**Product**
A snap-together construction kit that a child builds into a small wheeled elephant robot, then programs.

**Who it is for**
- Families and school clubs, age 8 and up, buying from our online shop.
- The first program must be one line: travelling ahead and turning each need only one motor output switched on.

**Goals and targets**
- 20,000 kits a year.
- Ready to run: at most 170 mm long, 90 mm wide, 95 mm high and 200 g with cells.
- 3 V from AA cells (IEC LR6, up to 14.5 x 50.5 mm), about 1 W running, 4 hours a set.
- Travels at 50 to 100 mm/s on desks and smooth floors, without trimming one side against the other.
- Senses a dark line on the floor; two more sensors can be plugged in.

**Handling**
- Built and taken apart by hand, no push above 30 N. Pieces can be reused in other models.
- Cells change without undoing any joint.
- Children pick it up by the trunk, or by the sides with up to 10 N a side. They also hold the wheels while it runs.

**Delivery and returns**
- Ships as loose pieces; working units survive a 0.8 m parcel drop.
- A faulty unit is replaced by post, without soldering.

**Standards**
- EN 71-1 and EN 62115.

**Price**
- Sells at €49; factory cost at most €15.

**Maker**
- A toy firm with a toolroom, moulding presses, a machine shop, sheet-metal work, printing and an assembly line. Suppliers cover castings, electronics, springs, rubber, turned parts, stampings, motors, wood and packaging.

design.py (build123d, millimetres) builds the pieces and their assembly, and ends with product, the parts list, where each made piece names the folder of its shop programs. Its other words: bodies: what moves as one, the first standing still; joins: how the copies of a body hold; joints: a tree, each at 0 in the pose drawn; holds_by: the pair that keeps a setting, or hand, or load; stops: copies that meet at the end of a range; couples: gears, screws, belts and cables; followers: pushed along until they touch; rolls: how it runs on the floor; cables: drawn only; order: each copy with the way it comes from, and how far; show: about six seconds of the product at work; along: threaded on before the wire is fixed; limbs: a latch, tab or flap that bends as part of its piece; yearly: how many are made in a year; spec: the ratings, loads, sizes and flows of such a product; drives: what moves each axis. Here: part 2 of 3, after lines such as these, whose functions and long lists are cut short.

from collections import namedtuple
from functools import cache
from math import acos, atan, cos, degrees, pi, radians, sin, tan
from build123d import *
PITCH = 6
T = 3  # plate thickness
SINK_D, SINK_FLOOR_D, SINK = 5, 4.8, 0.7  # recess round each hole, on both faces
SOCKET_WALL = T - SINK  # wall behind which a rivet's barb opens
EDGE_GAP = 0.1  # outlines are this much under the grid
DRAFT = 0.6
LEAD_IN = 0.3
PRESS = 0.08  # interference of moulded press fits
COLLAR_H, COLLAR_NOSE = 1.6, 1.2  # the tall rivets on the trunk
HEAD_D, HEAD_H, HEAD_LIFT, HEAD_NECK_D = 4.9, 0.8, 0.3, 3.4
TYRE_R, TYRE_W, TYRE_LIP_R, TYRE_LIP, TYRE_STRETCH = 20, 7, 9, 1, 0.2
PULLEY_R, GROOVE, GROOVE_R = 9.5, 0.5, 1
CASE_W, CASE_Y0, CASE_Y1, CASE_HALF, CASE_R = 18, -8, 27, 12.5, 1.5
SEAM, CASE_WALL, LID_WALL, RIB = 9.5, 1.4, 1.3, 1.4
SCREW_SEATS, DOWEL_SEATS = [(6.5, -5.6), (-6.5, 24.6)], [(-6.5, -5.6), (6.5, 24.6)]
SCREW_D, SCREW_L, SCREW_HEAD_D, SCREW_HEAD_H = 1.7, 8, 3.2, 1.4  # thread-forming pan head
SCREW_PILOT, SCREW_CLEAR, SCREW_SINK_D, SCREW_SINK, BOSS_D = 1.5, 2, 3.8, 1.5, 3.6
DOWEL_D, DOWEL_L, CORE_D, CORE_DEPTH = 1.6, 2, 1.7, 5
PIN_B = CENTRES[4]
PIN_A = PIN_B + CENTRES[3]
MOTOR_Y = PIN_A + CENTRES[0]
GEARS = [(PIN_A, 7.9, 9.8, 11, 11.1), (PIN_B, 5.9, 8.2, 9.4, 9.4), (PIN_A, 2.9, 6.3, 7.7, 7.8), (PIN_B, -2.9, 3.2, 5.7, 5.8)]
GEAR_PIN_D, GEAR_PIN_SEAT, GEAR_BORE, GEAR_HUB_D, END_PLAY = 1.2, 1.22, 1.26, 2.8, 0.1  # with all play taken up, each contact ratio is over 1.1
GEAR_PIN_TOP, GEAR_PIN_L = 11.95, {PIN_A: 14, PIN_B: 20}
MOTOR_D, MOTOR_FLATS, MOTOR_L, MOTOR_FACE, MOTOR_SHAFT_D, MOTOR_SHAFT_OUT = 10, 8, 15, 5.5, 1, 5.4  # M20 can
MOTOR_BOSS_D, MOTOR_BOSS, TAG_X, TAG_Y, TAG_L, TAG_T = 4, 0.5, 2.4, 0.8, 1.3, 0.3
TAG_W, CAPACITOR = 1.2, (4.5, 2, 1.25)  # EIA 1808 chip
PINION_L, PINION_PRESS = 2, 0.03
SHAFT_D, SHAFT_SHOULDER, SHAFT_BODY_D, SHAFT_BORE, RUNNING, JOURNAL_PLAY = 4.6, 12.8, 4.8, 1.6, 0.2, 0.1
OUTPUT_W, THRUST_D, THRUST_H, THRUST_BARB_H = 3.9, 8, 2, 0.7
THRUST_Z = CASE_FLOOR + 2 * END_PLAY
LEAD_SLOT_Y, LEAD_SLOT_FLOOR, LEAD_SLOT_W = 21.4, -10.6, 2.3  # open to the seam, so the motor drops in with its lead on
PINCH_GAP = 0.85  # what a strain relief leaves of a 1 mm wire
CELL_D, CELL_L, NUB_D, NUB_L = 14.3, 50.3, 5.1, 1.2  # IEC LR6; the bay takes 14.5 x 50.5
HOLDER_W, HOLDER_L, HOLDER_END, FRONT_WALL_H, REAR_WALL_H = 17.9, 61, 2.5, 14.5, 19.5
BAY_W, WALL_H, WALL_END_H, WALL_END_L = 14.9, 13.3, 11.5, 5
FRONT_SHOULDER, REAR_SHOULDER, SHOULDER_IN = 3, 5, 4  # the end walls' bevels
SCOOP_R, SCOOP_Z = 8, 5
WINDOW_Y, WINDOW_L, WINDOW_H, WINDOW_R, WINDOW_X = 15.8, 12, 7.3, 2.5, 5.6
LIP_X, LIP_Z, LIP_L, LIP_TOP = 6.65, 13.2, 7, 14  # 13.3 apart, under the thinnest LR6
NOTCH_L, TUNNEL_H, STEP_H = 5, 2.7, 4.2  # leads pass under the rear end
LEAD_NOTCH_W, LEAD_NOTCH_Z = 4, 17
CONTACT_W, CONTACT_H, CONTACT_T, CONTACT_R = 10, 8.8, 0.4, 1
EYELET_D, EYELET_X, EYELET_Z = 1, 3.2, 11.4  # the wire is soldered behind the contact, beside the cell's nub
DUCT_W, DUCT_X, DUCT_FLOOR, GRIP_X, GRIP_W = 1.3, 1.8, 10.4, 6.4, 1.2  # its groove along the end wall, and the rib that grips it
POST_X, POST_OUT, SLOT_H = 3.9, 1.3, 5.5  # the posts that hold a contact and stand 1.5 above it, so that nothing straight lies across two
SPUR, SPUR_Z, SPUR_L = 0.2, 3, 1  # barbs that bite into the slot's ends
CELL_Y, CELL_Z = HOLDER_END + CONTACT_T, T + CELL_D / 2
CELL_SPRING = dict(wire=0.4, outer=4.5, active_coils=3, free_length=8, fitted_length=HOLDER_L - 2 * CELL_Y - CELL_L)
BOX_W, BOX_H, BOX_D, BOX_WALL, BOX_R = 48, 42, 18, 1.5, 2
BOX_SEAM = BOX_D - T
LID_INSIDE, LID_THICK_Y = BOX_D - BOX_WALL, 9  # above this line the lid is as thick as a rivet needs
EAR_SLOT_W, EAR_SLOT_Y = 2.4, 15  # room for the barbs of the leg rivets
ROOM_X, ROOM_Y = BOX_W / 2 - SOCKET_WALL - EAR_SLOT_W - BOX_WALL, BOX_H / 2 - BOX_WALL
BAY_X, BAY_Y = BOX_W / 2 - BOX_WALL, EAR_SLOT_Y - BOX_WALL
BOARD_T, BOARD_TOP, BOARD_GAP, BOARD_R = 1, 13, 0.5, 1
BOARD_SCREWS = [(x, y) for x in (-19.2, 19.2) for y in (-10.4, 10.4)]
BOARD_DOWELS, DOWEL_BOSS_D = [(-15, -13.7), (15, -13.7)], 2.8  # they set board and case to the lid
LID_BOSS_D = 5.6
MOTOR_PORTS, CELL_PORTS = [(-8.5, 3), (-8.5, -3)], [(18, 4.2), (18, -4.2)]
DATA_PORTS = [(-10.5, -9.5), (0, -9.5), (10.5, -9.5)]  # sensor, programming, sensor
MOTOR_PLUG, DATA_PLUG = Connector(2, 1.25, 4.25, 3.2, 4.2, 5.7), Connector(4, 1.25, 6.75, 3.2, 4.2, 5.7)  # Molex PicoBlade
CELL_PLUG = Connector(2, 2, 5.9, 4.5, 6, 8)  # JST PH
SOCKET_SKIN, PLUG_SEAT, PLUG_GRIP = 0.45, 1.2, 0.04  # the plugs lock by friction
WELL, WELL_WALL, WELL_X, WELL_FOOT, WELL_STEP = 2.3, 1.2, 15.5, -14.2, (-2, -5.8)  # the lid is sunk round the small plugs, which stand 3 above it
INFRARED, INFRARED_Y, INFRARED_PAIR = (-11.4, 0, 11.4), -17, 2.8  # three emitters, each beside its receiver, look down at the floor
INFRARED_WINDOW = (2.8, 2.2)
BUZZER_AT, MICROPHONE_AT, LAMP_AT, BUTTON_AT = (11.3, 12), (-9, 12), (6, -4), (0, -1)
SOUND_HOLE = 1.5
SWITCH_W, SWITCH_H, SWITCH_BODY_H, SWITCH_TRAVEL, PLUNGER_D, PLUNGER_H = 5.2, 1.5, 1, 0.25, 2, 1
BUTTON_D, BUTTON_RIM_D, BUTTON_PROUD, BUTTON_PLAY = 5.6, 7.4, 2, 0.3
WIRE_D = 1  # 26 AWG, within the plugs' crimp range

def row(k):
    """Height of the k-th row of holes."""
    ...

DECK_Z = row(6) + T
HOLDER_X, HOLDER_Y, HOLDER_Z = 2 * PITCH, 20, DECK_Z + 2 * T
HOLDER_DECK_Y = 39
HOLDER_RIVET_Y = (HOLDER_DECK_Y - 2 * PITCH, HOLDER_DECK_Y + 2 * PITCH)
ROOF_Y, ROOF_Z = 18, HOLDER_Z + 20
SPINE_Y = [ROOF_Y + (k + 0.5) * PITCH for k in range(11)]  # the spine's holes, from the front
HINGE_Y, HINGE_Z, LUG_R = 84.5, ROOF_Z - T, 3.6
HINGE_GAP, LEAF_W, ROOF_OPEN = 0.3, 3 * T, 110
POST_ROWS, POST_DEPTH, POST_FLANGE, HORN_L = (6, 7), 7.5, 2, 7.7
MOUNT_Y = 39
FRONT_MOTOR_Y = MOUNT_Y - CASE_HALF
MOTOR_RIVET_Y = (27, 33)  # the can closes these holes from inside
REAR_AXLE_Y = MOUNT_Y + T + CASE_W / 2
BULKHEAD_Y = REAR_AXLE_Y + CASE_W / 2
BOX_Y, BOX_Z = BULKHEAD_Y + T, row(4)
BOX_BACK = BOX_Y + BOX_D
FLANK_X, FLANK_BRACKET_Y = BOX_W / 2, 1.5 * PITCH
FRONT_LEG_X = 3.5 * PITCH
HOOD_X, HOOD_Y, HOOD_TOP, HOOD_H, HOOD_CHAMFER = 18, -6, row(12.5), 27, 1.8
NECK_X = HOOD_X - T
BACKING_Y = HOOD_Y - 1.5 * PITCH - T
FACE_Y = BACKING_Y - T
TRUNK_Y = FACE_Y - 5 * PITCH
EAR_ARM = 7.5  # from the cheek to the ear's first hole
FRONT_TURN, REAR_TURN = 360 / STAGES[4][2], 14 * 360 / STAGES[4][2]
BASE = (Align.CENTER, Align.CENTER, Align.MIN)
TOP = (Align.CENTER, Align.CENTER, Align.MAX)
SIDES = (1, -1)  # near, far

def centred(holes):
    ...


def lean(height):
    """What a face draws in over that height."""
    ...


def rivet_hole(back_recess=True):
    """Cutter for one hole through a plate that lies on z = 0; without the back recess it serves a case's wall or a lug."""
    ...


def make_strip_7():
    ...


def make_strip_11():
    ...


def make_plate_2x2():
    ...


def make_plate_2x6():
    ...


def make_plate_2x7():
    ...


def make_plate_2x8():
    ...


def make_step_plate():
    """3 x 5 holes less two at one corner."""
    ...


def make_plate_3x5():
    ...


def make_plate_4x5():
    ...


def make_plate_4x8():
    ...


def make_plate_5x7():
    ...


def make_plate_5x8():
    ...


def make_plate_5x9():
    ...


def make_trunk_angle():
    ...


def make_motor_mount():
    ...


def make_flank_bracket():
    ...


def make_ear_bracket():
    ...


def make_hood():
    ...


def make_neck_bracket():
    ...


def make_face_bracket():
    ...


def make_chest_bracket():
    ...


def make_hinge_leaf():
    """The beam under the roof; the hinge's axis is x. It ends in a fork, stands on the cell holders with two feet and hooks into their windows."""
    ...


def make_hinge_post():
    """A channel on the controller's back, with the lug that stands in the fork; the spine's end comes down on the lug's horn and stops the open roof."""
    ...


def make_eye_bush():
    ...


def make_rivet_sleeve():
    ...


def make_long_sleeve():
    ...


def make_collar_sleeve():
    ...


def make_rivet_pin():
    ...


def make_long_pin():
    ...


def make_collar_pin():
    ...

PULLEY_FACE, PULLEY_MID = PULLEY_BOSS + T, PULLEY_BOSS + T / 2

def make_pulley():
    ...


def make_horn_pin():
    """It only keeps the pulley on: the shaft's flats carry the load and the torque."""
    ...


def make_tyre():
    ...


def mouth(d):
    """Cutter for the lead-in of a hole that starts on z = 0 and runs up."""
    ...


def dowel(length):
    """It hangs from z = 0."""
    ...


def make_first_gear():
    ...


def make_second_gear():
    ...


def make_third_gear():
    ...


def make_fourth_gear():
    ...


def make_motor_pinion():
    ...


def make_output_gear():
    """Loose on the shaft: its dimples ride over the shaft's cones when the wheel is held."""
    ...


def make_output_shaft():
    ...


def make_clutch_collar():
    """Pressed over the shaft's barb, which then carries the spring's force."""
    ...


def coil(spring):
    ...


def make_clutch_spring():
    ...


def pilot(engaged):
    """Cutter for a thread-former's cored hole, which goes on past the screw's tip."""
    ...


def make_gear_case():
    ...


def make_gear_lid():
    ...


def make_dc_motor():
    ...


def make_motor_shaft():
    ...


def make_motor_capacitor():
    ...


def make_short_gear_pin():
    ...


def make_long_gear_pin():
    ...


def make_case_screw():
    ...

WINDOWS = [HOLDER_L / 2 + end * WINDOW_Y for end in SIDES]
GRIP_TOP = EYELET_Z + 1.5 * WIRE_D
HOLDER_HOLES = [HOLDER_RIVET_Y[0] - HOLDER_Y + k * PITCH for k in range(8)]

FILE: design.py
def make_cell_holder():
    bay, bay_l, half = BAY_W / 2, HOLDER_L - 2 * HOLDER_END, HOLDER_W / 2
    with BuildPart() as part:
        with BuildSketch():
            with Locations((0, HOLDER_L / 2)):
                Rectangle(HOLDER_W, HOLDER_L)
        extrude(amount=REAR_WALL_H, taper=DRAFT)
        with BuildSketch(Plane.XY.offset(T)):
            with Locations((0, HOLDER_L / 2)):
                Rectangle(BAY_W, bay_l)
        extrude(amount=REAR_WALL_H, taper=-DRAFT, mode=Mode.SUBTRACT)
        with BuildSketch(Plane.YZ):  # the side walls' top, with the finger scoop
            with Locations((HOLDER_L / 2, WALL_END_H)):
                Trapezoid(bay_l + 2 * lean(WALL_END_H - T + REAR_WALL_H), REAR_WALL_H, 90 + DRAFT, align=(Align.CENTER, Align.MIN))
                Trapezoid(bay_l - 2 * WALL_END_L, WALL_H - WALL_END_H, 60, align=(Align.CENTER, Align.MIN), mode=Mode.SUBTRACT)
            with Locations((HOLDER_L / 2, SCOOP_Z + SCOOP_R)):
                Circle(SCOOP_R)
                Rectangle(2 * SCOOP_R, SCOOP_R, align=(Align.CENTER, Align.MIN))
        extrude(amount=half, both=True, mode=Mode.SUBTRACT)
        with Locations((0, HOLDER_L, LEAD_NOTCH_Z)):
            Box(LEAD_NOTCH_W, 2 * HOLDER_END, REAR_WALL_H, align=BASE, mode=Mode.SUBTRACT)
        for y in WINDOWS:  # lips that snap over the cell, each above a window
            with BuildSketch(Plane.XZ.offset(-y)):
                Polygon((bay + lean(WINDOW_H - T), WINDOW_H), (bay + SINK, WINDOW_H), (bay + SINK, LIP_TOP), (bay - LEAD_IN, LIP_TOP), (LIP_X, LIP_Z + LEAD_IN), (LIP_X, LIP_Z),
                        (bay - 0.05, LIP_Z - 1.2), align=None)
                mirror(about=Plane.YZ)
            extrude(amount=LIP_L / 2, both=True)
        for y, end in ((HOLDER_END, 1), (HOLDER_L - HOLDER_END, -1)):  # slotted posts for the contacts, and the wires' grooves behind them
            with Locations((0, y, T)):
                Box(BAY_W + 1, 2 * POST_OUT, STEP_H - T, align=BASE)
            with BuildSketch(Plane.XY.offset(STEP_H)):
                with Locations((POST_X, y)):
                    Rectangle(half - LEAD_IN - POST_X, 2 * POST_OUT, align=(Align.MIN, Align.CENTER))
                mirror(about=Plane.YZ)
            extrude(amount=FRONT_WALL_H - STEP_H, taper=DRAFT)
            with Locations((0, y + end * CONTACT_T / 2, STEP_H)):
                Box(CONTACT_W - PRESS, CONTACT_T, SLOT_H, align=BASE, mode=Mode.SUBTRACT)
            with BuildSketch(Plane.XY.offset(STEP_H + SLOT_H)):
                with Locations((0, y + end * POST_OUT)):
                    Rectangle(CONTACT_W + EDGE_GAP, 2 * POST_OUT)
            extrude(amount=REAR_WALL_H, taper=-DRAFT, mode=Mode.SUBTRACT)
            for floor, rib in ((DUCT_FLOOR, True), (GRIP_TOP, False)):
                with BuildSketch(Plane.XY.offset(floor)):
                    with Locations((DUCT_X, y - end * DUCT_W / 2)):
                        Rectangle(half, DUCT_W, align=(Align.MIN, Align.CENTER))
                    if rib:
                        with Locations((GRIP_X, y - end * DUCT_W)):
                            Rectangle(GRIP_W, 2 * (DUCT_W - PINCH_GAP), mode=Mode.SUBTRACT)
                    mirror(about=Plane.YZ)
                extrude(amount=REAR_WALL_H, taper=-DRAFT, mode=Mode.SUBTRACT)
        for top, drop, length in ((FRONT_WALL_H, FRONT_SHOULDER, HOLDER_END + WALL_END_L), (REAR_WALL_H, REAR_SHOULDER, HOLDER_L)):
            with BuildSketch(Plane.XZ):
                Polygon((0, top), (half - SHOULDER_IN, top), (half, top - drop), (half, 2 * top), (0, 2 * top), align=None)
                mirror(about=Plane.YZ)
            extrude(amount=-length, mode=Mode.SUBTRACT)
        with Locations((0, HOLDER_L - NOTCH_L - CASE_WALL, T)):  # roof of the leads' tunnel
            Box(BAY_W + 1, T, STEP_H - T, align=(Align.CENTER, Align.MIN, Align.MIN))
        add(holder_windows(), mode=Mode.SUBTRACT)
        with Locations(*[(0, y) for y in HOLDER_HOLES]):
            add(rivet_hole(), mode=Mode.SUBTRACT)
    return part.part


def holder_windows():
    """What is open from below: the four windows, and the way for the leads under the rear end."""
    with BuildPart() as cutter:
        for side in SIDES:
            with BuildSketch(Plane.YZ.offset(side * WINDOW_X)) as openings:
                with Locations(*[(y, 0) for y in WINDOWS]):
                    Trapezoid(WINDOW_L, WINDOW_H, 90 - 5 * DRAFT, align=(Align.CENTER, Align.MIN))
                fillet(openings.vertices().group_by(Axis.Y)[-1], WINDOW_R)
                with Locations((HOLDER_L, 0)):
                    Trapezoid(2 * NOTCH_L, WINDOW_H, 90 - 5 * DRAFT, align=(Align.CENTER, Align.MIN))
            extrude(amount=side * (HOLDER_W / 2 - WINDOW_X), mode=Mode.ADD)
        with Locations((0, HOLDER_L, 0)):
            Box(2 * WINDOW_X, 2 * NOTCH_L, TUNNEL_H, align=BASE)
        with Locations((0, HOLDER_END, 0)):  # cores the thick front end
            Box(BAY_W - 2, HOLDER_END - SINK, SOCKET_WALL, align=BASE)
    return cutter.part


def make_cell_contact():
    with BuildPart() as part:
        with BuildSketch():
            RectangleRounded(CONTACT_W, CONTACT_H, CONTACT_R, align=(Align.CENTER, Align.MIN))
            with Locations((0, SPUR_Z)):
                Trapezoid(CONTACT_W + 2 * SPUR, SPUR_L, 90 + degrees(atan(SPUR / SPUR_L)), align=(Align.CENTER, Align.MIN))
            with Locations(*[(side * EYELET_X, EYELET_Z - STEP_H) for side in SIDES]):
                Circle(EYELET_D / 2, mode=Mode.SUBTRACT)
        extrude(amount=CONTACT_T)
    return part.part


def make_cell_spring():
    return coil(CELL_SPRING)


def make_cell():
    with BuildPart() as part:
        Cylinder(CELL_D / 2, CELL_L - NUB_L, align=BASE)
        fillet(part.edges().filter_by(GeomType.CIRCLE), 0.5)
        Cylinder(NUB_D / 2, CELL_L, align=BASE)
    return part.part


# ================================================================ controller
LEG_RIVET_ROWS = (1, 7)
BULKHEAD_RIVETS = [(side * 2.5 * PITCH, row(k)) for side in SIDES for k in (5, 6)]  # x, z
REAR_MOTOR_RIVETS = [(x, row(k)) for x in centred(2) for k in (2, 3)]
GUARD_RIVETS = [(side * k * PITCH, row(7)) for side in SIDES for k in (1.5, 2.5)]
POST_RIVETS = [(0, row(k)) for k in POST_ROWS]


def on_box(points):
    return [(-x, z - BOX_Z) for x, z in points]


def cross(inset):
    """The controller's inside, which the board fills."""
    with BuildSketch() as outline:
        Rectangle(2 * (ROOM_X - inset), 2 * (ROOM_Y - inset))
        Rectangle(2 * (BAY_X - inset), 2 * (BAY_Y - inset))
    return outline.sketch


def box_room():
    with BuildPart() as room:
        extrude(Pos(0, 0, BOX_SEAM) * cross(0), amount=SOCKET_WALL - BOX_SEAM, taper=DRAFT)
    return room.part


def box_sockets():
    return [Plane((side * BOX_W / 2, row(k) - BOX_Z, BOX_D / 2), z_dir=(-side, 0, 0)) for side in SIDES for k in LEG_RIVET_ROWS]


def make_controller_case():
    post_h = BOARD_TOP - BOARD_T - SOCKET_WALL
    with BuildPart() as part:
        with BuildSketch(Plane.YZ) as end_view:
            Trapezoid(BOX_H - 2 * lean(BOX_SEAM), BOX_SEAM, 90 + DRAFT, align=(Align.CENTER, Align.MIN))
            fillet(end_view.vertices().group_by(Axis.Y)[0], BOX_R)
        extrude(amount=BOX_W / 2, both=True)
        with BuildSketch():
            with Locations(*[(x * (BOX_W / 2 - SOCKET_WALL - EAR_SLOT_W / 2), y * BOX_H / 2) for x in SIDES for y in SIDES]):
                Rectangle(EAR_SLOT_W + 2 * lean(BOX_D / 2), BOX_H - 2 * EAR_SLOT_Y + 2 * lean(BOX_SEAM))
        extrude(amount=BOX_SEAM, taper=DRAFT, mode=Mode.SUBTRACT)
        add(box_room(), mode=Mode.SUBTRACT)
        with Locations(*[(x, y, SOCKET_WALL) for x, y in BOARD_SCREWS + BOARD_DOWELS]):
            Cone(BOSS_D / 2 + lean(post_h), BOSS_D / 2, post_h, align=BASE)
        with Locations(*[(x, y, BOARD_TOP - BOARD_T) for x, y in BOARD_DOWELS]):
            Cylinder((DOWEL_D + EDGE_GAP) / 2, CORE_DEPTH, align=TOP, mode=Mode.SUBTRACT)
        with Locations(*[(x + side * INFRARED_PAIR, -BOX_H / 2, BOX_SEAM) for x in INFRARED for side in SIDES]):
            Box(INFRARED_WINDOW[0], 3 * BOX_WALL, INFRARED_WINDOW[1], align=TOP, mode=Mode.SUBTRACT)
        with Locations(*[(x, y, BOARD_TOP - BOARD_T) for x, y in BOARD_SCREWS]):
            add(pilot(SCREW_L - CASE_WALL - BOARD_T), mode=Mode.SUBTRACT)
        with Locations(*box_sockets(), *[Plane((x, y, 0)) for x, y in on_box(BULKHEAD_RIVETS)]):
            add(rivet_hole(False), mode=Mode.SUBTRACT)
        with Locations(*on_box(REAR_MOTOR_RIVETS)):  # room for the heads of the rear motor's rivets
            Cylinder(SINK_D / 2 + RUNNING, HEAD_LIFT + HEAD_H + EDGE_GAP, align=BASE, mode=Mode.SUBTRACT)
    return part.part


def plug_well(wall=0):
    """The sunk field round the motor and data sockets; it keeps clear of the button."""
    (step_x, step_y), left, foot = WELL_STEP, -WELL_X - wall, WELL_FOOT - wall
    with BuildSketch() as outline:
        Polygon((left, foot), (-left, foot), (-left, step_y + wall), (step_x + wall, step_y + wall), (step_x + wall, LID_THICK_Y - WELL_WALL + wall),
                (left, LID_THICK_Y - WELL_WALL + wall), align=None)
        fillet(outline.vertices(), 1)
        with Locations(BUTTON_AT):
            Circle(BUTTON_RIM_D / 2 + 2 * RUNNING + WELL_WALL - wall, mode=Mode.SUBTRACT)
    return outline.sketch


def make_controller_lid():
    well, tub = BOX_D - BOARD_TOP - CASE_WALL, BOX_D - WELL - WELL_WALL
    with BuildPart() as part:
        with BuildSketch(Plane.XY.offset(BOX_SEAM)):
            RectangleRounded(BOX_W, BOX_H, 0.5)
        extrude(amount=T)
        extrude(Pos(0, 0, BOX_SEAM) * cross(0), amount=SINK, mode=Mode.SUBTRACT)
        with BuildSketch(Plane.XY.offset(BOX_SEAM)):
            add(cross(0))
            with Locations((0, LID_THICK_Y)):
                Rectangle(BOX_W, BOX_H, align=(Align.CENTER, Align.MIN), mode=Mode.SUBTRACT)
        extrude(amount=LID_INSIDE - BOX_SEAM, mode=Mode.SUBTRACT)
        with Locations(*[(x, y, LID_INSIDE) for x, y in BOARD_SCREWS]):
            Cone(LID_BOSS_D / 2, LID_BOSS_D / 2 + lean(LID_INSIDE - BOARD_TOP), LID_INSIDE - BOARD_TOP, align=TOP)
        extrude(Pos(0, 0, tub) * plug_well(WELL_WALL), amount=LID_INSIDE - tub, dir=(0, 0, 1))
        with Locations(*[(x, y, BOARD_TOP) for x, y in BOARD_DOWELS]):
            Cylinder(DOWEL_BOSS_D / 2, tub - BOARD_TOP, align=BASE)
            add(dowel(BOARD_T + DOWEL_L))
        extrude(Pos(0, 0, BOX_D) * plug_well(), amount=WELL, dir=(0, 0, -1), mode=Mode.SUBTRACT)
        with Locations((*BUTTON_AT, LID_INSIDE)):
            add(mouth(BUTTON_D + 2 * RUNNING), mode=Mode.SUBTRACT)
        with Locations(*[(x, y, BOX_D) for x, y in BOARD_SCREWS]):
            Hole(SCREW_CLEAR / 2)
            Cone(SCREW_SINK_D / 2 - 2 * lean(well), SCREW_SINK_D / 2, well, align=TOP, mode=Mode.SUBTRACT)
        with Locations(*[(x, y, BOX_SEAM) for x, y in on_box(GUARD_RIVETS + POST_RIVETS)]):
            add(rivet_hole(), mode=Mode.SUBTRACT)
        with BuildSketch(Plane.XY.offset(tub)):
            for kind, ports in ((CELL_PLUG, CELL_PORTS), (MOTOR_PLUG, MOTOR_PORTS), (DATA_PLUG, DATA_PORTS)):
                with Locations(*ports):
                    RectangleRounded(kind.length + 0.8, kind.width + 0.8, 0.5)
            with Locations(BUTTON_AT):
                Circle((BUTTON_D + 2 * RUNNING) / 2)
            with Locations(MICROPHONE_AT, LAMP_AT, (-MICROPHONE_AT[0], BUZZER_AT[1])):  # microphone and buzzer in line with holes of the guards
                Circle(SOUND_HOLE / 2)
        extrude(amount=BOX_D - tub, mode=Mode.SUBTRACT)
    return part.part


def make_controller_board():
    with BuildPart() as part:
        with BuildSketch() as outline:
            add(cross(BOARD_GAP))
            fillet(outline.vertices(), BOARD_R)
            with Locations(*BOARD_SCREWS):
                Circle(SCREW_CLEAR / 2, mode=Mode.SUBTRACT)
            with Locations(*BOARD_DOWELS):
                Circle((DOWEL_D + EDGE_GAP) / 2, mode=Mode.SUBTRACT)
        extrude(amount=BOARD_T)
    return part.part


def make_start_button():
    """z = 0 lies on the switch."""
    height = BOX_D + BUTTON_PROUD - BOARD_TOP - SWITCH_H
    with BuildPart() as part:
        Cylinder(BUTTON_RIM_D / 2, LID_INSIDE - BUTTON_PLAY - BOARD_TOP - SWITCH_H, align=BASE)
        Cone(BUTTON_D / 2, BUTTON_D / 2 - lean(height), height, align=BASE)
        fillet(part.edges().group_by(Axis.Z)[-1], 0.6)
        with BuildSketch():
            Circle(BUTTON_D / 2 - 1)
            Rectangle(BUTTON_D, 1.2, mode=Mode.SUBTRACT)
        extrude(amount=height - 1.5, mode=Mode.SUBTRACT)
    return part.part


def make_start_switch():
    with BuildPart() as part:
        Box(SWITCH_W, SWITCH_W, SWITCH_BODY_H, align=BASE)
        with Locations((0, 0, SWITCH_H - PLUNGER_H - SWITCH_TRAVEL)):
            Cylinder((PLUNGER_D + EDGE_GAP) / 2, SWITCH_H, align=BASE, mode=Mode.SUBTRACT)
    return part.part


def make_switch_plunger():
    with BuildPart() as part:
        with Locations((0, 0, SWITCH_H)):
            Cylinder(PLUNGER_D / 2, PLUNGER_H, align=TOP)
    return part.part


def plug_outline(kind, grip=0):
    """A plug's section, with the key that lets it in one way only."""
    with BuildSketch() as outline:
        Rectangle(kind.length - 2 * SOCKET_SKIN + grip, kind.width - 2 * SOCKET_SKIN + grip)
        with Locations((0, kind.width / 2)):
            Rectangle(kind.pitch, 2 * SOCKET_SKIN, align=(Align.CENTER, Align.MAX))
    return outline.sketch


def socket(kind):
    with BuildPart() as part:
        Box(kind.length, kind.width, kind.height, align=BASE)
        extrude(Pos(0, 0, PLUG_SEAT) * plug_outline(kind), amount=kind.height, mode=Mode.SUBTRACT)
    return part.part


def plug(kind):
    with BuildPart() as part:
        extrude(Pos(0, 0, PLUG_SEAT) * plug_outline(kind, PLUG_GRIP), amount=kind.mated - PLUG_SEAT)
        with Locations((0, 0, kind.mated)):
            Box(kind.length, kind.width, 0.8, align=TOP)
    return part.part


def make_cell_socket():
    return socket(CELL_PLUG)


def make_motor_socket():
    return socket(MOTOR_PLUG)


def make_data_socket():
    return socket(DATA_PLUG)


def make_cell_plug():
    return plug(CELL_PLUG)


def make_motor_plug():
    return plug(MOTOR_PLUG)


# ================================================================ where things go
FRONT, BACK, UP, DOWN = (0, -1, 0), (0, 1, 0), (0, 0, 1), (0, 0, -1)


def out(side):
    return side, 0, 0


def frame(origin, x_dir, z_dir):
    return Plane(origin, x_dir=x_dir, z_dir=z_dir).location


def across(x, y, z, turn=0):
    """A plate across the body, its front face at y."""
    return frame((x, y + T, z), (1, 0, 0), FRONT) * Rot(0, 0, turn)


def along(side, x, y, z):
    """A plate along the body, its inner face x from the middle."""
    return frame((side * x, y, z), (0, side, 0), out(side))


GEAR_MOTORS = [frame((0, FRONT_MOTOR_Y, TYRE_R), (1, 0, 0), FRONT), frame((0, REAR_AXLE_Y, PULLEY_R), BACK, out(1))]
OUTPUTS = [GEAR_MOTORS[0] * Rot(0, 0, FRONT_TURN), GEAR_MOTORS[1] * Rot(0, 0, REAR_TURN)]
HORNS = [output * Pos(0, 0, SHAFT_SHOULDER) for output in (*OUTPUTS, OUTPUTS[1] * Rot(180, 0, 0))]
HOLDERS = [Pos(side * HOLDER_X, HOLDER_Y, HOLDER_Z) for side in SIDES]
CONTROLLER = frame((0, BOX_Y, BOX_Z), (-1, 0, 0), BACK)
ON_BOARD = CONTROLLER * Pos(0, 0, BOARD_TOP)
EAR_X, EAR_ROW = HOOD_X + EAR_ARM, row(11.5)
TIE_Y = [BOX_Y + BOX_D / 2 - k * PITCH for k in range(12)]  # the columns of holes along each side, from the rear
NECK_Y = 1.5 * PITCH
SPLICE_Y = [NECK_Y + y for y in centred(2)]

# A rivet: its job, its kind, the mouth of its hole, the way its head faces, and the pieces that its barb snaps through
Rivet = namedtuple("Rivet", "job kind at way through")
PAIRS = list(enumerate(SIDES, 1))
RIVETS = [
    *[Rivet("mount", "White", (k * PITCH, MOUNT_Y, row(r)), FRONT, ["Motor mount-1", "Gear case-2"]) for k, r in ((-1, 0), (1, 3), (-1, 3))],
    *[Rivet("bulkhead", "White", (x, BOX_Y, z), BACK, ["Bulkhead-1", "Gear case-2"]) for x, z in REAR_MOTOR_RIVETS],
    *[Rivet("controller", "White", (x, BULKHEAD_Y, z), FRONT, ["Bulkhead-1", "Controller case-1"]) for x, z in BULKHEAD_RIVETS],
    *[Rivet("holders", "Long white", (side * HOLDER_X, y, DECK_Z), DOWN, ["Deck-1", "Holder deck-1", f"Cell holder-{n}"]) for n, side in PAIRS for y in HOLDER_RIVET_Y],
    *[Rivet("front motor", "Long white", (0, y, HOLDER_Z), UP, ["Holder deck-1", "Deck-1", "Gear case-1"]) for y in MOTOR_RIVET_Y],
    *[Rivet("deck", "Long white", (0, MOUNT_Y + k * PITCH, HOLDER_Z), UP, ["Holder deck-1", "Deck-1", "Motor mount-1"]) for k in (1, 2)],
    *[Rivet("neck", "Long white", (side * PITCH, NECK_Y, HOLDER_Z), UP, ["Neck bracket-1", "Deck-1", "Chest bracket-1"]) for side in SIDES],
    *[Rivet("neck", "White", (side * PITCH, NECK_Y + PITCH, HOLDER_Z), UP, ["Neck bracket-1", "Deck-1"]) for side in SIDES],
    *[Rivet("flank brackets", "White", (side * (FLANK_X - 2 * PITCH), FLANK_BRACKET_Y, DECK_Z - T), DOWN, [f"Flank bracket-{n}", "Deck-1"]) for n, side in PAIRS],
    *[Rivet("chest", "White", (side * 2 * PITCH, 0, row(6)), FRONT, ["Chest plate-1", "Chest bracket-1"]) for side in SIDES],
    *[Rivet("chest strip", "White", (side * PITCH, -T, row(5)), FRONT, ["Chest strip-1", "Chest plate-1"]) for side in SIDES],
    *[Rivet("front legs", "White", (side * 3 * PITCH, -T, row(5)), FRONT, ["Chest strip-1", f"Front leg-{n}"]) for n, side in PAIRS],
    *[Rivet("cheeks", "White", (side * HOOD_X, HOOD_Y - PITCH, row(k)), out(side), ["Hood-1", f"Neck plate-{n}"]) for n, side in PAIRS for k in (9.5, 11.5)],
    *[Rivet("face bracket", "Long white", (side * HOOD_X, HOOD_Y, row(10.5)), out(side), ["Hood-1", f"Neck plate-{n}", "Face bracket-1"]) for n, side in PAIRS],
    *[Rivet("face", "Long white", (x, FACE_Y, row(10.5)), FRONT, ["Face plate-1", "Face backing-1", "Face bracket-1"]) for x in centred(2)],
    *[Rivet("eyes", "Eye", (side * 1.5 * PITCH, FACE_Y - T, row(10.5)), FRONT, [f"Eye bush-{n}", "Face plate-1", "Face backing-1"]) for n, side in PAIRS],
    *[Rivet("trunk root", "Long grey", (x, FACE_Y - T, row(8.5)), FRONT, ["Trunk angle-1", "Face plate-1", "Face backing-2"]) for x in centred(2)],
    *[Rivet("trunk lap", "Collar", (x, TRUNK_Y + T + k * PITCH, row(7)), UP, ["Trunk angle-1", "Trunk angle-2"]) for x in centred(2) for k in (1, 2)],
    *[Rivet("trunk end", "White", (x, TRUNK_Y, row(k)), FRONT, ["Trunk end-1", "Trunk angle-2"]) for x in centred(2) for k in (3, 5)],
    *[Rivet("ear brackets", "Long white", (side * (HOOD_X + T), HOOD_Y, EAR_ROW), out(side), [f"Ear bracket-{n}", "Hood-1", f"Neck plate-{n}"]) for n, side in PAIRS],
    *[Rivet("ears", "Black", (side * (EAR_X + k * PITCH), HOOD_Y, EAR_ROW), FRONT, [f"Ear-{n}", f"Ear bracket-{n}"]) for n, side in PAIRS for k in (0, 1)],
    *[Rivet("splice", "White", (side * HOOD_X, y, row(8.5)), out(side), [f"Splice plate-{n}", "Neck bracket-1"]) for n, side in PAIRS for y in SPLICE_Y],
    *[Rivet("head", "White", (side * HOOD_X, y, row(9.5)), out(side), [f"Splice plate-{n}", f"Neck plate-{n}"]) for n, side in PAIRS for y in SPLICE_Y],
    *[Rivet("rear legs", "White", (side * (FLANK_X + T), TIE_Y[0], row(k)), out(side), [f"Rear leg-{n}", "Controller case-1"]) for n, side in PAIRS for k in LEG_RIVET_ROWS],
    *[Rivet("ties", "White", (side * (FLANK_X + 2 * T), TIE_Y[0], row(k)), out(side), [f"Tie plate-{n}", f"Rear leg-{n}"]) for n, side in PAIRS for k in (5, 6)],
    *[Rivet("flanks", "White", (side * (FLANK_X + 2 * T), TIE_Y[k], row(r)), out(side), [f"Tie plate-{n}", f"Flank-{n}"]) for n, side in PAIRS for k, r in ((3, 5), (3, 6), (7, 6))],
    *[Rivet("flank fronts", "White", (side * (FLANK_X + T), FLANK_BRACKET_Y + y, row(7)), out(side), [f"Flank-{n}", f"Flank bracket-{n}"]) for n, side in PAIRS for y in centred(2)],
    *[Rivet("hinge post", "White", (x, BOX_BACK + T, z), BACK, ["Hinge post-1", "Controller lid-1"]) for x, z in POST_RIVETS],
    *[Rivet("guards", "White", (x, BOX_BACK + T, z), BACK, [f"Rear guard-{1 if x > 0 else 2}", "Controller lid-1"]) for x, z in GUARD_RIVETS],
    Rivet("roof", "Black", (0, SPINE_Y[0], ROOF_Z + 2 * T), UP, ["Spine-1", "Roof plate-1"]),
    *[Rivet("roof", "Long black", (0, SPINE_Y[k], ROOF_Z + 2 * T), UP, ["Spine-1", f"Roof plate-{n}", "Hinge leaf-1"]) for k, n in ((4, 1), (5, 2), (7, 2))],
    *[Rivet("roof", "Black", (0, SPINE_Y[k], ROOF_Z - T), DOWN, ["Hinge leaf-1", f"Roof plate-{n}"]) for k, n in ((1, 1), (8, 2))],
    Rivet("hinge", "Long white", (LEAF_W / 2, HINGE_Y, HINGE_Z), out(1), ["Hinge leaf-1", "Hinge post-1", "Hinge leaf-1"]),
]
# Each kind's sleeve and pin; an eye is a sleeve without a pin
KINDS = {"White": ("White rivet sleeve", "White rivet pin"), "Black": ("Black rivet sleeve", "Black rivet pin"),
         "Long white": ("Long white rivet sleeve", "Long white rivet pin"), "Long grey": ("Long grey rivet sleeve", "Long grey rivet pin"),
         "Long black": ("Long black rivet sleeve", "Long black rivet pin"), "Collar": ("Collar rivet sleeve", "Collar rivet pin"),
         "Eye": ("Long black rivet sleeve", None)}


def rivets_with(name):
    return [rivet for rivet in RIVETS if name in KINDS[rivet.kind]]


def rivet_places(name):
    return [Plane(rivet.at, z_dir=rivet.way).location * Pos(0, 0, COLLAR_H if rivet.kind == "Collar" and "pin" in name else 0) for rivet in rivets_with(name)]


def rivet_copies(rivet):
    """The names of a rivet's sleeve and pin."""
    return [f"{name}-{rivets_with(name).index(rivet) + 1}" for name in KINDS[rivet.kind] if name]


if __name__ == "__main__":
    trunk_angle, ear_bracket, eye_bush, step_plate = make_trunk_angle(), make_ear_bracket(), make_eye_bush(), make_step_plate()
    rivet_sleeve, long_sleeve, collar_sleeve = make_rivet_sleeve(), make_long_sleeve(), make_collar_sleeve()
    rivet_pin, long_pin, collar_pin, flank_bracket = make_rivet_pin(), make_long_pin(), make_collar_pin(), make_flank_bracket()
    gear_case, gear_lid, screw = make_gear_case(), make_gear_lid(), make_case_screw()
    dc_motor, motor_shaft, capacitor, motor_pinion = make_dc_motor(), make_motor_shaft(), make_motor_capacitor(), make_motor_pinion()
    gears = [Pos(0, at, foot) * make() for (at, foot, *_), make in zip(GEARS, (make_first_gear, make_second_gear, make_third_gear, make_fourth_gear))]
    short_gear_pin, long_gear_pin = make_short_gear_pin(), make_long_gear_pin()
    output_shaft, output_gear, clutch_spring, clutch_collar = make_output_shaft(), make_output_gear(), make_clutch_spring(), make_clutch_collar()
    pulley, horn_pin = make_pulley(), make_horn_pin()
    holder, contact, cell_spring, cell = make_cell_holder(), make_cell_contact(), make_cell_spring(), make_cell()
    cell_socket, motor_socket, data_socket, cell_plug, motor_plug = make_cell_socket(), make_motor_socket(), make_data_socket(), make_cell_plug(), make_motor_plug()
    at_motor = Pos(0, MOTOR_Y, MOTOR_FACE)
    at_minus = frame((0, CELL_Y + CELL_L, CELL_Z), (1, 0, 0), FRONT)

    assembly = Compound(children=[
        frame((0, MOUNT_Y, DECK_Z), (1, 0, 0), BACK) * make_motor_mount(),  # Motor mount-1
        across(0, BULKHEAD_Y, row(4)) * make_plate_5x8(),  # Bulkhead-1
        Pos(0, 4.5 * PITCH, DECK_Z) * Rot(0, 0, 90) * make_plate_5x9(),  # Deck-1
        Pos(0, HOLDER_DECK_Y, DECK_Z + T) * make_plate_5x7(),  # Holder deck-1
        Pos(0, T, DECK_Z) * Rot(0, 180, 0) * make_chest_bracket(),  # Chest bracket-1
        across(0, 0, row(5)) * make_plate_3x5(),  # Chest plate-1
        across(0, -T, row(5)) * make_strip_7(),  # Chest strip-1
        *[across(side * FRONT_LEG_X, 0, row(3)) * make_plate_2x7() for side in SIDES],  # Front leg
        *[along(side, FLANK_X, BOX_Y + PITCH, row(4.5)) * make_plate_2x8() for side in SIDES],  # Rear leg
        *[along(side, FLANK_X + T, (TIE_Y[0] + TIE_Y[7]) / 2, row(5.5)) * Rot(0, 0, 90) * make_plate_2x8() for side in SIDES],  # Tie plate
        *[along(side, FLANK_X, TIE_Y[7], row(6)) * make_plate_5x9() for side in SIDES],  # Flank
        *[frame((side * FLANK_X, FLANK_BRACKET_Y, DECK_Z - T), (0, side, 0), UP) * flank_bracket for side in SIDES],  # Flank bracket
        *[frame((side * 2.5 * PITCH, BOX_BACK + (1 + side) * T / 2, row(8)), DOWN, (0, -side, 0)) * step_plate for side in SIDES],  # Rear guard
        Pos(0, NECK_Y, DECK_Z + T) * make_neck_bracket(),  # Neck bracket-1
        *[along(side, NECK_X, NECK_Y, row(9)) * make_plate_2x2() for side in SIDES],  # Splice plate
        *[frame((x, HOOD_Y + PITCH, row(10.5)), BACK, out(1)) * step_plate for x in (NECK_X - T, -NECK_X)],  # Neck plate
        Pos(0, HOOD_Y, HOOD_TOP) * Rot(180, 0, 0) * make_hood(),  # Hood-1
        frame((0, BACKING_Y + T, row(10.5)), (1, 0, 0), BACK) * make_face_bracket(),  # Face bracket-1
        *[across(0, BACKING_Y, row(k)) * make_plate_2x6() for k in (11, 9)],  # Face backing
        across(0, FACE_Y, row(9.5)) * make_plate_4x5(),  # Face plate-1
        *[across(side * 1.5 * PITCH, FACE_Y - T, row(10.5)) * eye_bush for side in SIDES],  # Eye bush
        Pos(0, FACE_Y, row(7) - T) * Rot(0, 0, 180) * trunk_angle,  # Trunk angle-1
        frame((0, TRUNK_Y + T, row(7) - T), (1, 0, 0), BACK) * trunk_angle,  # Trunk angle-2
        across(0, TRUNK_Y, row(3.5)) * make_plate_4x8(),  # Trunk end-1
        *[frame((side * HOOD_X, HOOD_Y + PITCH, EAR_ROW), (0, 0, -side), FRONT) * ear_bracket for side in SIDES],  # Ear bracket
        *[across(side * (EAR_X + PITCH), HOOD_Y, row(9.5), 90) * make_plate_3x5() for side in SIDES],  # Ear
        *[Pos(0, SPINE_Y[k], ROOF_Z) * make_plate_5x7() for k in (2, 7)],  # Roof plate
        Pos(0, SPINE_Y[5], ROOF_Z + T) * Rot(0, 0, 90) * make_strip_11(),  # Spine-1
        Pos(0, HINGE_Y, HINGE_Z) * make_hinge_leaf(),  # Hinge leaf-1
        Pos(0, HINGE_Y, HINGE_Z) * make_hinge_post(),  # Hinge post-1
        *[unit * gear_case for unit in GEAR_MOTORS],  # Gear case
        *[unit * gear_lid for unit in GEAR_MOTORS],  # Gear lid
        *[unit * at_motor * dc_motor for unit in GEAR_MOTORS],  # DC motor
        *[unit * at_motor * motor_shaft for unit in GEAR_MOTORS],  # Motor shaft
        *[unit * at_motor * Pos(0, TAG_Y + TAG_W / 2, CAPACITOR[2] - MOTOR_L - TAG_L) * capacitor for unit in GEAR_MOTORS],  # Suppression capacitor
        *[unit * at_motor * Pos(0, 0, MOTOR_SHAFT_OUT - PINION_L) * motor_pinion for unit in GEAR_MOTORS],  # Motor pinion
        *[unit * gears[0] for unit in GEAR_MOTORS],  # First gear
        *[unit * gears[1] for unit in GEAR_MOTORS],  # Second gear
        *[unit * gears[2] for unit in GEAR_MOTORS],  # Third gear

        *[unit * gears[3] for unit in GEAR_MOTORS],  # Fourth gear
        *[unit * Pos(0, PIN_A, GEAR_PIN_TOP - GEAR_PIN_L[PIN_A]) * short_gear_pin for unit in GEAR_MOTORS],  # Short gear pin
        *[unit * Pos(0, PIN_B, GEAR_PIN_TOP - GEAR_PIN_L[PIN_B]) * long_gear_pin for unit in GEAR_MOTORS],  # Long gear pin
        *[output * output_shaft for output in OUTPUTS],  # Output shaft
        *[output * output_gear for output in OUTPUTS],  # Output gear
        *[output * Pos(0, 0, THRUST_Z + THRUST_H) * clutch_spring for output in OUTPUTS],  # Clutch spring
        *[output * Pos(0, 0, THRUST_Z) * clutch_collar for output in OUTPUTS],  # Clutch collar
        *[unit * Pos(x, y, CASE_HALF - SCREW_SINK) * screw for unit in GEAR_MOTORS for x, y in SCREW_SEATS],  # Case screw
        *[horn * pulley for horn in HORNS],  # Pulley
        *[horn * horn_pin for horn in HORNS],  # Horn pin
        HORNS[0] * Pos(0, 0, PULLEY_MID) * make_tyre(),  # Tyre-1
        *[place * holder for place in HOLDERS],  # Cell holder
        *[place * frame((0, y, STEP_H), (1, 0, 0), FRONT) * contact for place in HOLDERS for y in (CELL_Y, HOLDER_L - HOLDER_END)],  # Cell contact
        *[place * at_minus * Rot(180, 0, 0) * cell_spring for place in HOLDERS],  # Cell spring
        *[place * at_minus * cell for place in HOLDERS],  # AA cell
        CONTROLLER * make_controller_case(),  # Controller case-1
        CONTROLLER * make_controller_lid(),  # Controller lid-1
        ON_BOARD * Pos(0, 0, -BOARD_T) * make_controller_board(),  # Controller board-1
        ON_BOARD * Pos(*BUTTON_AT) * make_start_switch(),  # Start switch-1
        ON_BOARD * Pos(*BUTTON_AT) * make_switch_plunger(),  # Switch plunger-1
        ON_BOARD * Pos(*BUTTON_AT, SWITCH_H) * make_start_button(),  # Start button-1
        *[ON_BOARD * Pos(*at) * cell_socket for at in CELL_PORTS],  # Cell socket
        *[ON_BOARD * Pos(*at) * motor_socket for at in MOTOR_PORTS],  # Motor socket
        *[ON_BOARD * Pos(*at) * data_socket for at in DATA_PORTS],  # Data socket
        *[ON_BOARD * Pos(*at) * cell_plug for at in CELL_PORTS],  # Cell plug
        *[ON_BOARD * Pos(*at) * motor_plug for at in MOTOR_PORTS],  # Motor plug
        *[ON_BOARD * Pos(*at, CASE_WALL) * screw for at in BOARD_SCREWS],  # Case screw
        *[place * rivet_sleeve for place in rivet_places("White rivet sleeve")],  # White rivet sleeve
        *[place * rivet_pin for place in rivet_places("White rivet pin")],  # White rivet pin
        *[place * rivet_sleeve for place in rivet_places("Black rivet sleeve")],  # Black rivet sleeve
        *[place * rivet_pin for place in rivet_places("Black rivet pin")],  # Black rivet pin
        *[place * long_sleeve for place in rivet_places("Long white rivet sleeve")],  # Long white rivet sleeve
        *[place * long_pin for place in rivet_places("Long white rivet pin")],  # Long white rivet pin
        *[place * long_sleeve for place in rivet_places("Long grey rivet sleeve")],  # Long grey rivet sleeve
        *[place * long_pin for place in rivet_places("Long grey rivet pin")],  # Long grey rivet pin
        *[place * long_sleeve for place in rivet_places("Long black rivet sleeve")],  # Long black rivet sleeve
        *[place * long_pin for place in rivet_places("Long black rivet pin")],  # Long black rivet pin
        *[place * collar_sleeve for place in rivet_places("Collar rivet sleeve")],  # Collar rivet sleeve
        *[place * collar_pin for place in rivet_places("Collar rivet pin")],  # Collar rivet pin
    ])


# ================================================================ product
WHITE, BLACK, GREY, SMOKE = "#f2f2f4 plastic", "#1c1b1e plastic", "#aeb2ba plastic", "#7d6b60 translucent plastic"
BLUE, YELLOW, GREEN, NATURAL = "#1f55c4 plastic", "#f5b81c plastic", "#4f9e3a plastic", "#ece8dc plastic"
ACETAL = "acetal (POM)"
MOTOR_NAME = "brushed DC motor M20, 3 V, 16500 rpm, stall 0.8 mNm at 0.6 A, knurled shaft"
SWITCH_NAME = "tactile switch TL3342, 5.2 x 5.2 x 1.5, 1.6 N, 12 V 50 mA"
SOCKETS = ["Cell socket-1", "Cell socket-2", "Motor socket-1", "Motor socket-2", "Data socket-1", "Data socket-2", "Data socket-3"]
PLUGS = ["Cell plug-1", "Cell plug-2", "Motor plug-1", "Motor plug-2"]


def made(folder, finish, material="ABS"):
    return {"folder": folder, "material": material, "finish": finish}


def clip(folder, finish):
    """A rivet's sleeve: its two legs, 0.8 thick, spring inward to pass the holes."""
    return made(folder, finish, ACETAL) | {"flexible": True}


def bought(name, finish, material, grams):
    return {"bought": name, "finish": finish, "material": material, "grams": grams}


def point(place, *at):
    return list((place * Pos(*at)).position)


def put(names, way=None, travel=30):
    step = {"put": [names] if isinstance(names, str) else list(names)}
    return step | {"from": list(way), "travel": travel} if way else step


def riveted(job):
    """Steps that push in a job's sleeves, then their pins. The kit's rivets come with the pin captive and lifted."""
    chosen = [rivet for rivet in RIVETS if rivet.job == job]
    ways = dict.fromkeys(rivet.way for rivet in chosen)
    steps = [put([name for rivet in chosen if rivet.way == way for name in rivet_copies(rivet)[k:k + 1]], way, 11) for k in (0, 1) for way in ways]
    return [step for step in steps if step["put"]]


def both_sides(name, travel=20):
    return [put(f"{name}-{n}", out(side), travel) for n, side in PAIRS]


WHEELS = [(1, "front", FRONT), (2, "rear", out(1))]
TRAIN = ["Motor pinion", "First gear", "Second gear", "Third gear", "Fourth gear", "Output gear"]
TRAIN_JOINTS = ["rotor", "first gear", "second gear", "third gear", "fourth gear", "wheel"]
TRAIN_Y = [MOTOR_Y] + [gear[0] for gear in GEARS] + [0]


def gear_motor_steps(n, end, axis):
    back = [-v for v in axis]
    return {"group": f"{end} gear motor", "steps": [
        put(f"Gear case-{n}"), put([f"Short gear pin-{n}", f"Long gear pin-{n}"], axis),
        {"group": f"{end} output", "steps": [put(f"Output shaft-{n}"), *[put(f"{name}-{n}", back) for name in ("Output gear", "Clutch spring", "Clutch collar")]]},
        put(f"@{end} output", axis),
        {"group": f"{end} DC motor", "steps": [  # the pinion is pressed on first, with an anvil behind the shaft
            put([f"DC motor-{n}", f"Motor shaft-{n}"]), put(f"Motor pinion-{n}", axis, 5), put(f"Suppression capacitor-{n}", back, 5)]},
        put(f"@{end} DC motor", axis),
        *[put(f"{name}-{n}", axis, 20) for name in ("Fourth gear", "Third gear", "Second gear", "First gear", "Gear lid")],
        put([f"Case screw-{2 * n - 1}", f"Case screw-{2 * n}"], axis, 10)]}


def holder_steps(n):
    return {"group": f"holder {n}", "steps": [
        put(f"Cell holder-{n}"), put(f"Cell contact-{2 * n - 1}", UP, 20),
        {"group": f"minus contact {n}", "steps": [put(f"Cell contact-{2 * n}"), put(f"Cell spring-{n}", FRONT, 10)]}, put(f"@minus contact {n}", UP, 20)]}


def headings(points, first, last):
    """The way a wire runs at each of its points: that of the arc through the point and its two neighbours."""
    steps = [b - a for a, b in zip(points, points[1:])]
    return [Vector(first), *[a.normalized() * b.length + b.normalized() * a.length for a, b in zip(steps, steps[1:])], Vector(last)]


def wire(finish, points, ways):
    return {"d": WIRE_D, "finish": finish, "through": [["frame", [round(v, 2) for v in at], [round(v, 3) for v in way.normalized()]] for at, way in zip(points, ways)]}


def terminal(kind, port, pole):
    """Where a wire enters its plug; pole is +1 or -1, or 0 for the middle of the pair."""
    return Vector(point(ON_BOARD, port[0] + pole * kind.pitch / 2, port[1], kind.mated))


def cell_wire(finish, side, y, way, route, port, pole):
    """From a contact's eyelet along the holder's groove, which it leaves toward +x or -x, to its plug."""
    end = terminal(CELL_PLUG, port, pole)
    eyelet, leaving = [Vector(side * HOLDER_X + way * x, HOLDER_Y + y, HOLDER_Z + EYELET_Z) for x in (EYELET_X, HOLDER_W / 2)]
    points = [leaving, *[Vector(at) for at in route], end + Vector(BACK)]
    return wire(finish, [eyelet, *points, end], [Vector(out(way)), *headings(points, out(way), FRONT), Vector(FRONT)])


def motor_lead(unit, route, port, sense):
    """A twin lead from the motor's two tags, out of the slot in its case, to its plug."""
    z, leaving = LEAD_SLOT_FLOOR + PINCH_GAP / 2, Plane(unit).x_dir * -1
    middle = [Vector(point(unit, -CASE_W / 2, LEAD_SLOT_Y, z)), *[Vector(at) for at in route], terminal(MOTOR_PLUG, port, 0) + Vector(BACK)]
    ways, across_pair, offsets = headings(middle, leaving, FRONT), Vector(UP), []
    for way in ways[:-1]:
        across_pair = way.cross(across_pair).cross(way).normalized()
        offsets.append(across_pair * MOTOR_PLUG.pitch / 2)
    wires = []
    for pole in SIDES:
        tag, end = Vector(point(unit, pole * TAG_X, LEAD_SLOT_Y + pole * MOTOR_PLUG.pitch / 2, z)), terminal(MOTOR_PLUG, port, pole * sense)
        points = [tag, *[at + offset * pole for at, offset in zip(middle, offsets)], end + Vector(BACK), end]
        wires.append(wire(BLACK_WIRE, points, [leaving, *ways, Vector(FRONT)]))
    return wires


BLACK_WIRE, GREY_WIRE = "#2b2829 plastic", "#a39c97 plastic"
PLUS_Y = HOLDER_END - PINCH_GAP / 2
MINUS_Y = HOLDER_L - PLUS_Y
# The slack hangs in loops behind the near side
CABLES = [
    cell_wire(GREY_WIRE, 1, PLUS_Y, -1, [
        (-0.1, 23.3, 64.8), (-1.6, 26.6, 65.8), (-0.3, 32, 66.4), (0.3, 37, 66.6), (1.8, 43.9, 67.3), (4.5, 51, 68.7), (8.1, 57.6, 70.5), (13.5, 64.5, 72), (19.6, 70.3, 72.3), (24, 74.5, 72.2),
        (25.4, 78.8, 69.2), (25.7, 82, 64.4), (25.3, 85.9, 59.4), (22.7, 88.1, 55), (17.9, 89.8, 51), (2.4, 90.3, 44.5), (-10.4, 91.5, 39), (-15.9, 88.8, 36.7)], CELL_PORTS[0], -1),
    cell_wire(BLACK_WIRE, 1, MINUS_Y, 1, [
        (24.4, 79.7, 64.1), (28.2, 80.9, 59.3), (29.9, 83.8, 54.5), (29.7, 86.2, 49.7), (26.6, 88.1, 45.6), (22.7, 90, 43.4), (13.2, 91.9, 44.6), (0.1, 92.4, 41.4),
        (-11.2, 92.9, 38.1), (-17.8, 89.5, 36.5)], CELL_PORTS[0], 1),
    cell_wire(GREY_WIRE, -1, PLUS_Y, 1, [
        (0.4, 23.3, 63.4), (1.6, 26.6, 62.5), (0.3, 32, 62.6), (-0.5, 39, 63.5), (-1.3, 51.8, 65.5), (-3, 64, 67.8), (-5.1, 73.7, 69.7), (-5.7, 79.5, 72), (-6.6, 84, 72.2), (-7.3, 88.3, 70.1),
        (-4.7, 93.3, 66), (-0.7, 97.2, 67.3), (6.1, 96.6, 68.1), (12.4, 95.5, 66), (17.3, 94.9, 62.2), (20.2, 94.8, 57.8), (21.3, 95, 53.2), (19.9, 95.1, 48.9), (11.9, 93.5, 45.3),
        (-0.8, 93.8, 37.3), (-11.3, 92.8, 30.5), (-16.1, 88.9, 28.2)], CELL_PORTS[1], -1),
    cell_wire(BLACK_WIRE, -1, MINUS_Y, -1, [
        (-24.3, 80.2, 64.4), (-25.8, 82.8, 64.5), (-23.9, 88.5, 64.6), (-16, 93, 64.4), (-6.9, 96.2, 64.3), (-0.2, 98.4, 66.4), (7.4, 97.5, 67.7), (13, 96.7, 65.4),
        (17.7, 96.1, 61.7), (20.3, 96, 57.6), (21.7, 96.2, 53.3), (20.1, 96.1, 48.2), (11.6, 96.3, 44.8), (-0.9, 95.7, 36.5), (-12.2, 94.1, 29.6), (-18, 89.5, 27.9)], CELL_PORTS[1], 1),
    *motor_lead(GEAR_MOTORS[0], [
        (-13, 38.3, 40.9), (-14.2, 43.1, 40.3), (-11, 49, 40.1), (-6, 53.9, 41.5), (-2.1, 56.8, 45), (0, 58, 50), (0, 59.4, 56.9), (-1.1, 62.4, 66.5), (4.3, 67.9, 68.4),
        (7.1, 70.8, 70.1), (10.2, 76.2, 71.6), (11.7, 80, 72), (12.1, 84.9, 73), (15, 89.1, 73), (19.5, 90.6, 69.9), (23.8, 90.9, 65.1), (26.4, 92.2, 58.3), (26, 92.7, 52.6),
        (24.6, 93.1, 50.2), (14.2, 93.4, 43.8), (12.2, 89.7, 37.3), (9.6, 87, 35.6)], MOTOR_PORTS[0], 1),
    *motor_lead(GEAR_MOTORS[1], [
        (-11.5, 37.6, 30.9), (-16.4, 35.6, 31), (-21.1, 39.9, 31.9), (-19.2, 47.8, 34.2), (-12.5, 53.7, 37.9), (-6, 56.2, 43), (-2.9, 57.6, 47.8), (-1.8, 60.2, 51.9),
        (-1.8, 64.7, 54.7), (-1.6, 69.1, 55.4), (-0.1, 73.8, 55.1), (3.7, 77.5, 54.5), (10.1, 79.1, 54.3), (16.7, 78.9, 54.4), (20.4, 78.9, 54.7), (23.5, 79.1, 54.6),
        (27.1, 79.7, 53.4), (30.1, 81.3, 49.7), (29.9, 83.1, 45.1), (27.7, 84.6, 41.8), (25, 85.9, 39.5), (21.5, 87.5, 37.3), (16.6, 89, 34.4), (10.5, 87.8, 30.2)], MOTOR_PORTS[1], 1),
]

product = {
    "name": "Snap-together wheeled elephant robot (school construction toy)",
    "yearly": 20000,
    "pieces": {
        "Chest strip": made("strip_7", WHITE), "Spine": made("strip_11", BLACK), "Tie plate": made("plate_2x8", WHITE),
        "Splice plate": made("plate_2x2", GREEN), "Face backing": made("plate_2x6", WHITE), "Front leg": made("plate_2x7", WHITE),
        "Rear leg": made("plate_2x8", WHITE), "Trunk end": made("plate_4x8", WHITE, "PC"), "Rear guard": made("step_plate", WHITE),
        "Chest plate": made("plate_3x5", WHITE), "Ear": made("plate_3x5", BLACK), "Neck plate": made("step_plate", BLACK),
        "Face plate": made("plate_4x5", WHITE), "Roof plate": made("plate_5x7", WHITE), "Holder deck": made("plate_5x7", WHITE),
        "Bulkhead": made("plate_5x8", BLUE), "Flank": made("plate_5x9", WHITE), "Deck": made("plate_5x9", BLUE),
        "Trunk angle": made("trunk_angle", WHITE, "PC"), "Motor mount": made("motor_mount", YELLOW), "Ear bracket": made("ear_bracket", WHITE), "Flank bracket": made("flank_bracket", YELLOW),
        "Hood": made("hood", WHITE), "Neck bracket": made("neck_bracket", WHITE), "Face bracket": made("face_bracket", BLACK),
        "Chest bracket": made("chest_bracket", BLACK), "Hinge leaf": made("hinge_leaf", YELLOW), "Hinge post": made("hinge_post", WHITE), "Eye bush": made("eye_bush", WHITE),
        "White rivet sleeve": clip("rivet_sleeve", WHITE), "White rivet pin": made("rivet_pin", WHITE, ACETAL),
        "Black rivet sleeve": clip("rivet_sleeve", BLACK), "Black rivet pin": made("rivet_pin", BLACK, ACETAL),
        "Long white rivet sleeve": clip("long_sleeve", WHITE), "Long white rivet pin": made("long_pin", WHITE, ACETAL),
        "Long grey rivet sleeve": clip("long_sleeve", GREY), "Long grey rivet pin": made("long_pin", GREY, ACETAL),
        "Long black rivet sleeve": clip("long_sleeve", BLACK), "Long black rivet pin": made("long_pin", BLACK, ACETAL),
        "Collar rivet sleeve": clip("collar_sleeve", GREY), "Collar rivet pin": made("collar_pin", GREY, ACETAL),
        "Pulley": made("pulley", GREY), "Horn pin": made("horn_pin", BLACK, ACETAL), "Tyre": made("tyre", "black rubber", "TPU"),
        "Gear case": made("gear_case", SMOKE, "PC"), "Gear lid": made("gear_lid", SMOKE, "PC"),
        **{name: made(name.lower().replace(" ", "_"), NATURAL, ACETAL) for name in TRAIN + ["Output shaft", "Clutch collar"]},
        "Clutch spring": made("clutch_spring", "steel", "spring steel"),
        "DC motor": bought(MOTOR_NAME, "zinc steel", "steel", 4.1), "Motor shaft": bought(MOTOR_NAME, "steel", "steel", 0.12),
        "Suppression capacitor": bought("ceramic chip capacitor 1808, 100 nF 250 V", "#c9a04a plastic", "ceramic", 0.05),
        "Short gear pin": {"bought": f"ISO2338 {GEAR_PIN_D}x{GEAR_PIN_L[PIN_A]}"}, "Long gear pin": {"bought": f"ISO2338 {GEAR_PIN_D}x{GEAR_PIN_L[PIN_B]}"},  # longer than the standard lists
        "Case screw": {"bought": f"TAPPING {SCREW_D}x{SCREW_L}"},
        "Cell holder": made("cell_holder", GREY), "Cell contact": made("cell_contact", "nickel", "brass C260"),
        "Cell spring": made("cell_spring", "nickel", "spring steel"),
        "AA cell": {"bought": "CELL AA", "finish": "#b9893c paint", "grams": 23.5},
        "Controller case": made("controller_case", SMOKE, "PC"), "Controller lid": made("controller_lid", SMOKE, "PC"),
        "Controller board": made("controller_board", "green", "FR4"), "Start button": made("start_button", GREY),
        "Start switch": bought(SWITCH_NAME, "steel", "PA6", 0.1), "Switch plunger": bought(SWITCH_NAME, "black plastic", "PA6", 0.01),
        "Cell socket": bought("JST PH connector, header B2B-PH-K, 2 pins, 2 A", NATURAL, "PA6", 0.12),
        "Cell plug": bought("JST PH connector, plug PHR-2 with crimp terminals, 2 A", NATURAL, "PA6", 0.1),
        "Motor socket": bought("Molex PicoBlade connector, header 53047-0210, 2 pins, 1 A", NATURAL, "PA6", 0.06),
        "Motor plug": bought("Molex PicoBlade connector, plug 51021-0200 with crimp terminals, 1 A", NATURAL, "PA6", 0.05),
        "Data socket": bought("Molex PicoBlade connector, header 53047-0410, 4 pins, 1 A", NATURAL, "PA6", 0.1),
    },
    "bodies": {
        "frame": ["Motor mount-1"],  # an ear's one rivet draws its bracket tight against the cheek
        "front wheel": ["Output shaft-1", "Output gear-1", "Clutch spring-1", "Clutch collar-1", "Pulley-1", "Horn pin-1", "Tyre-1"],
        "rear wheel": ["Output shaft-2", "Output gear-2", "Clutch spring-2", "Clutch collar-2", "Pulley-2", "Horn pin-2", "Pulley-3", "Horn pin-3"],
        **{f"{end} rotor": [f"Motor shaft-{n}", f"Motor pinion-{n}"] for n, end, _ in WHEELS},
        **{f"{end} {TRAIN_JOINTS[k]}": [f"{TRAIN[k]}-{n}"] for n, end, _ in WHEELS for k in range(1, 5)},
        "button": ["Start button-1"], "plunger": ["Switch plunger-1"],
        "roof": ["Roof plate-1", "Roof plate-2", "Spine-1", "Hinge leaf-1", *[name for rivet in RIVETS if rivet.job in ("roof", "hinge") for name in rivet_copies(rivet)]],
    },
    "joins": [
        *[[rivet_copies(rivet)[0], rivet.through[-1], "snap"] for rivet in RIVETS],  # the pin locks the snap; an eye holds by its legs' spring alone
        *[[*reversed(rivet_copies(rivet)), "snap"] for rivet in RIVETS if rivet.kind != "Eye"],
        *[[f"{a}-{n}", f"{b}-{n}", how] for n in (1, 2) for a, b, how in (
            ("Motor pinion", "Motor shaft", "press"), ("Suppression capacitor", "DC motor", "solder"),
            ("Clutch collar", "Output shaft", "press"), ("AA cell", "Cell holder", "snap"))],
        *[[f"Horn pin-{k}", f"Output shaft-{n}", "snap"] for k, n in ((1, 1), (2, 2), (3, 2))],
        ["Tyre-1", "Pulley-1", "press"],  # stretched on at the factory, between its lips
        *[[f"Cell contact-{k}", f"Cell holder-{(k + 1) // 2}", "press"] for k in range(1, 5)],  # the barbs cut their own way into the slot
        *[[f"Cell spring-{n}", f"Cell contact-{2 * n}", "solder"] for n in (1, 2)],
        *[[name, "Controller board-1", "solder"] for name in SOCKETS + ["Start switch-1"]],
        *[[*pair, "press"] for pair in zip(PLUGS, SOCKETS)],
    ],
    "joints": [
        *[{"name": f"{end} {joint}", "type": "hinge", "on": "frame", "moves": f"{end} {joint}", "at": point(GEAR_MOTORS[n - 1], 0, y, 0), "axis": list(axis)}
          for n, end, axis in WHEELS for joint, y in reversed(list(zip(TRAIN_JOINTS, TRAIN_Y)))],
        # Two hooks keep the roof shut; its weight keeps it open once it is past upright
        {"name": "roof", "type": "hinge", "on": "frame", "moves": "roof", "at": [0, HINGE_Y, HINGE_Z], "axis": [-1, 0, 0], "range": [0, ROOF_OPEN], "holds_by": ["hook 1", "Cell holder-1"]},
        {"name": "button", "type": "slide", "on": "frame", "moves": "button", "at": point(ON_BOARD, *BUTTON_AT, SWITCH_H), "axis": list(FRONT), "range": [-BUTTON_PLAY, SWITCH_TRAVEL], "holds_by": "hand"},
        {"name": "plunger", "type": "slide", "on": "frame", "moves": "plunger", "at": point(ON_BOARD, *BUTTON_AT, SWITCH_H), "axis": list(FRONT), "range": [0, SWITCH_TRAVEL]},
    ],
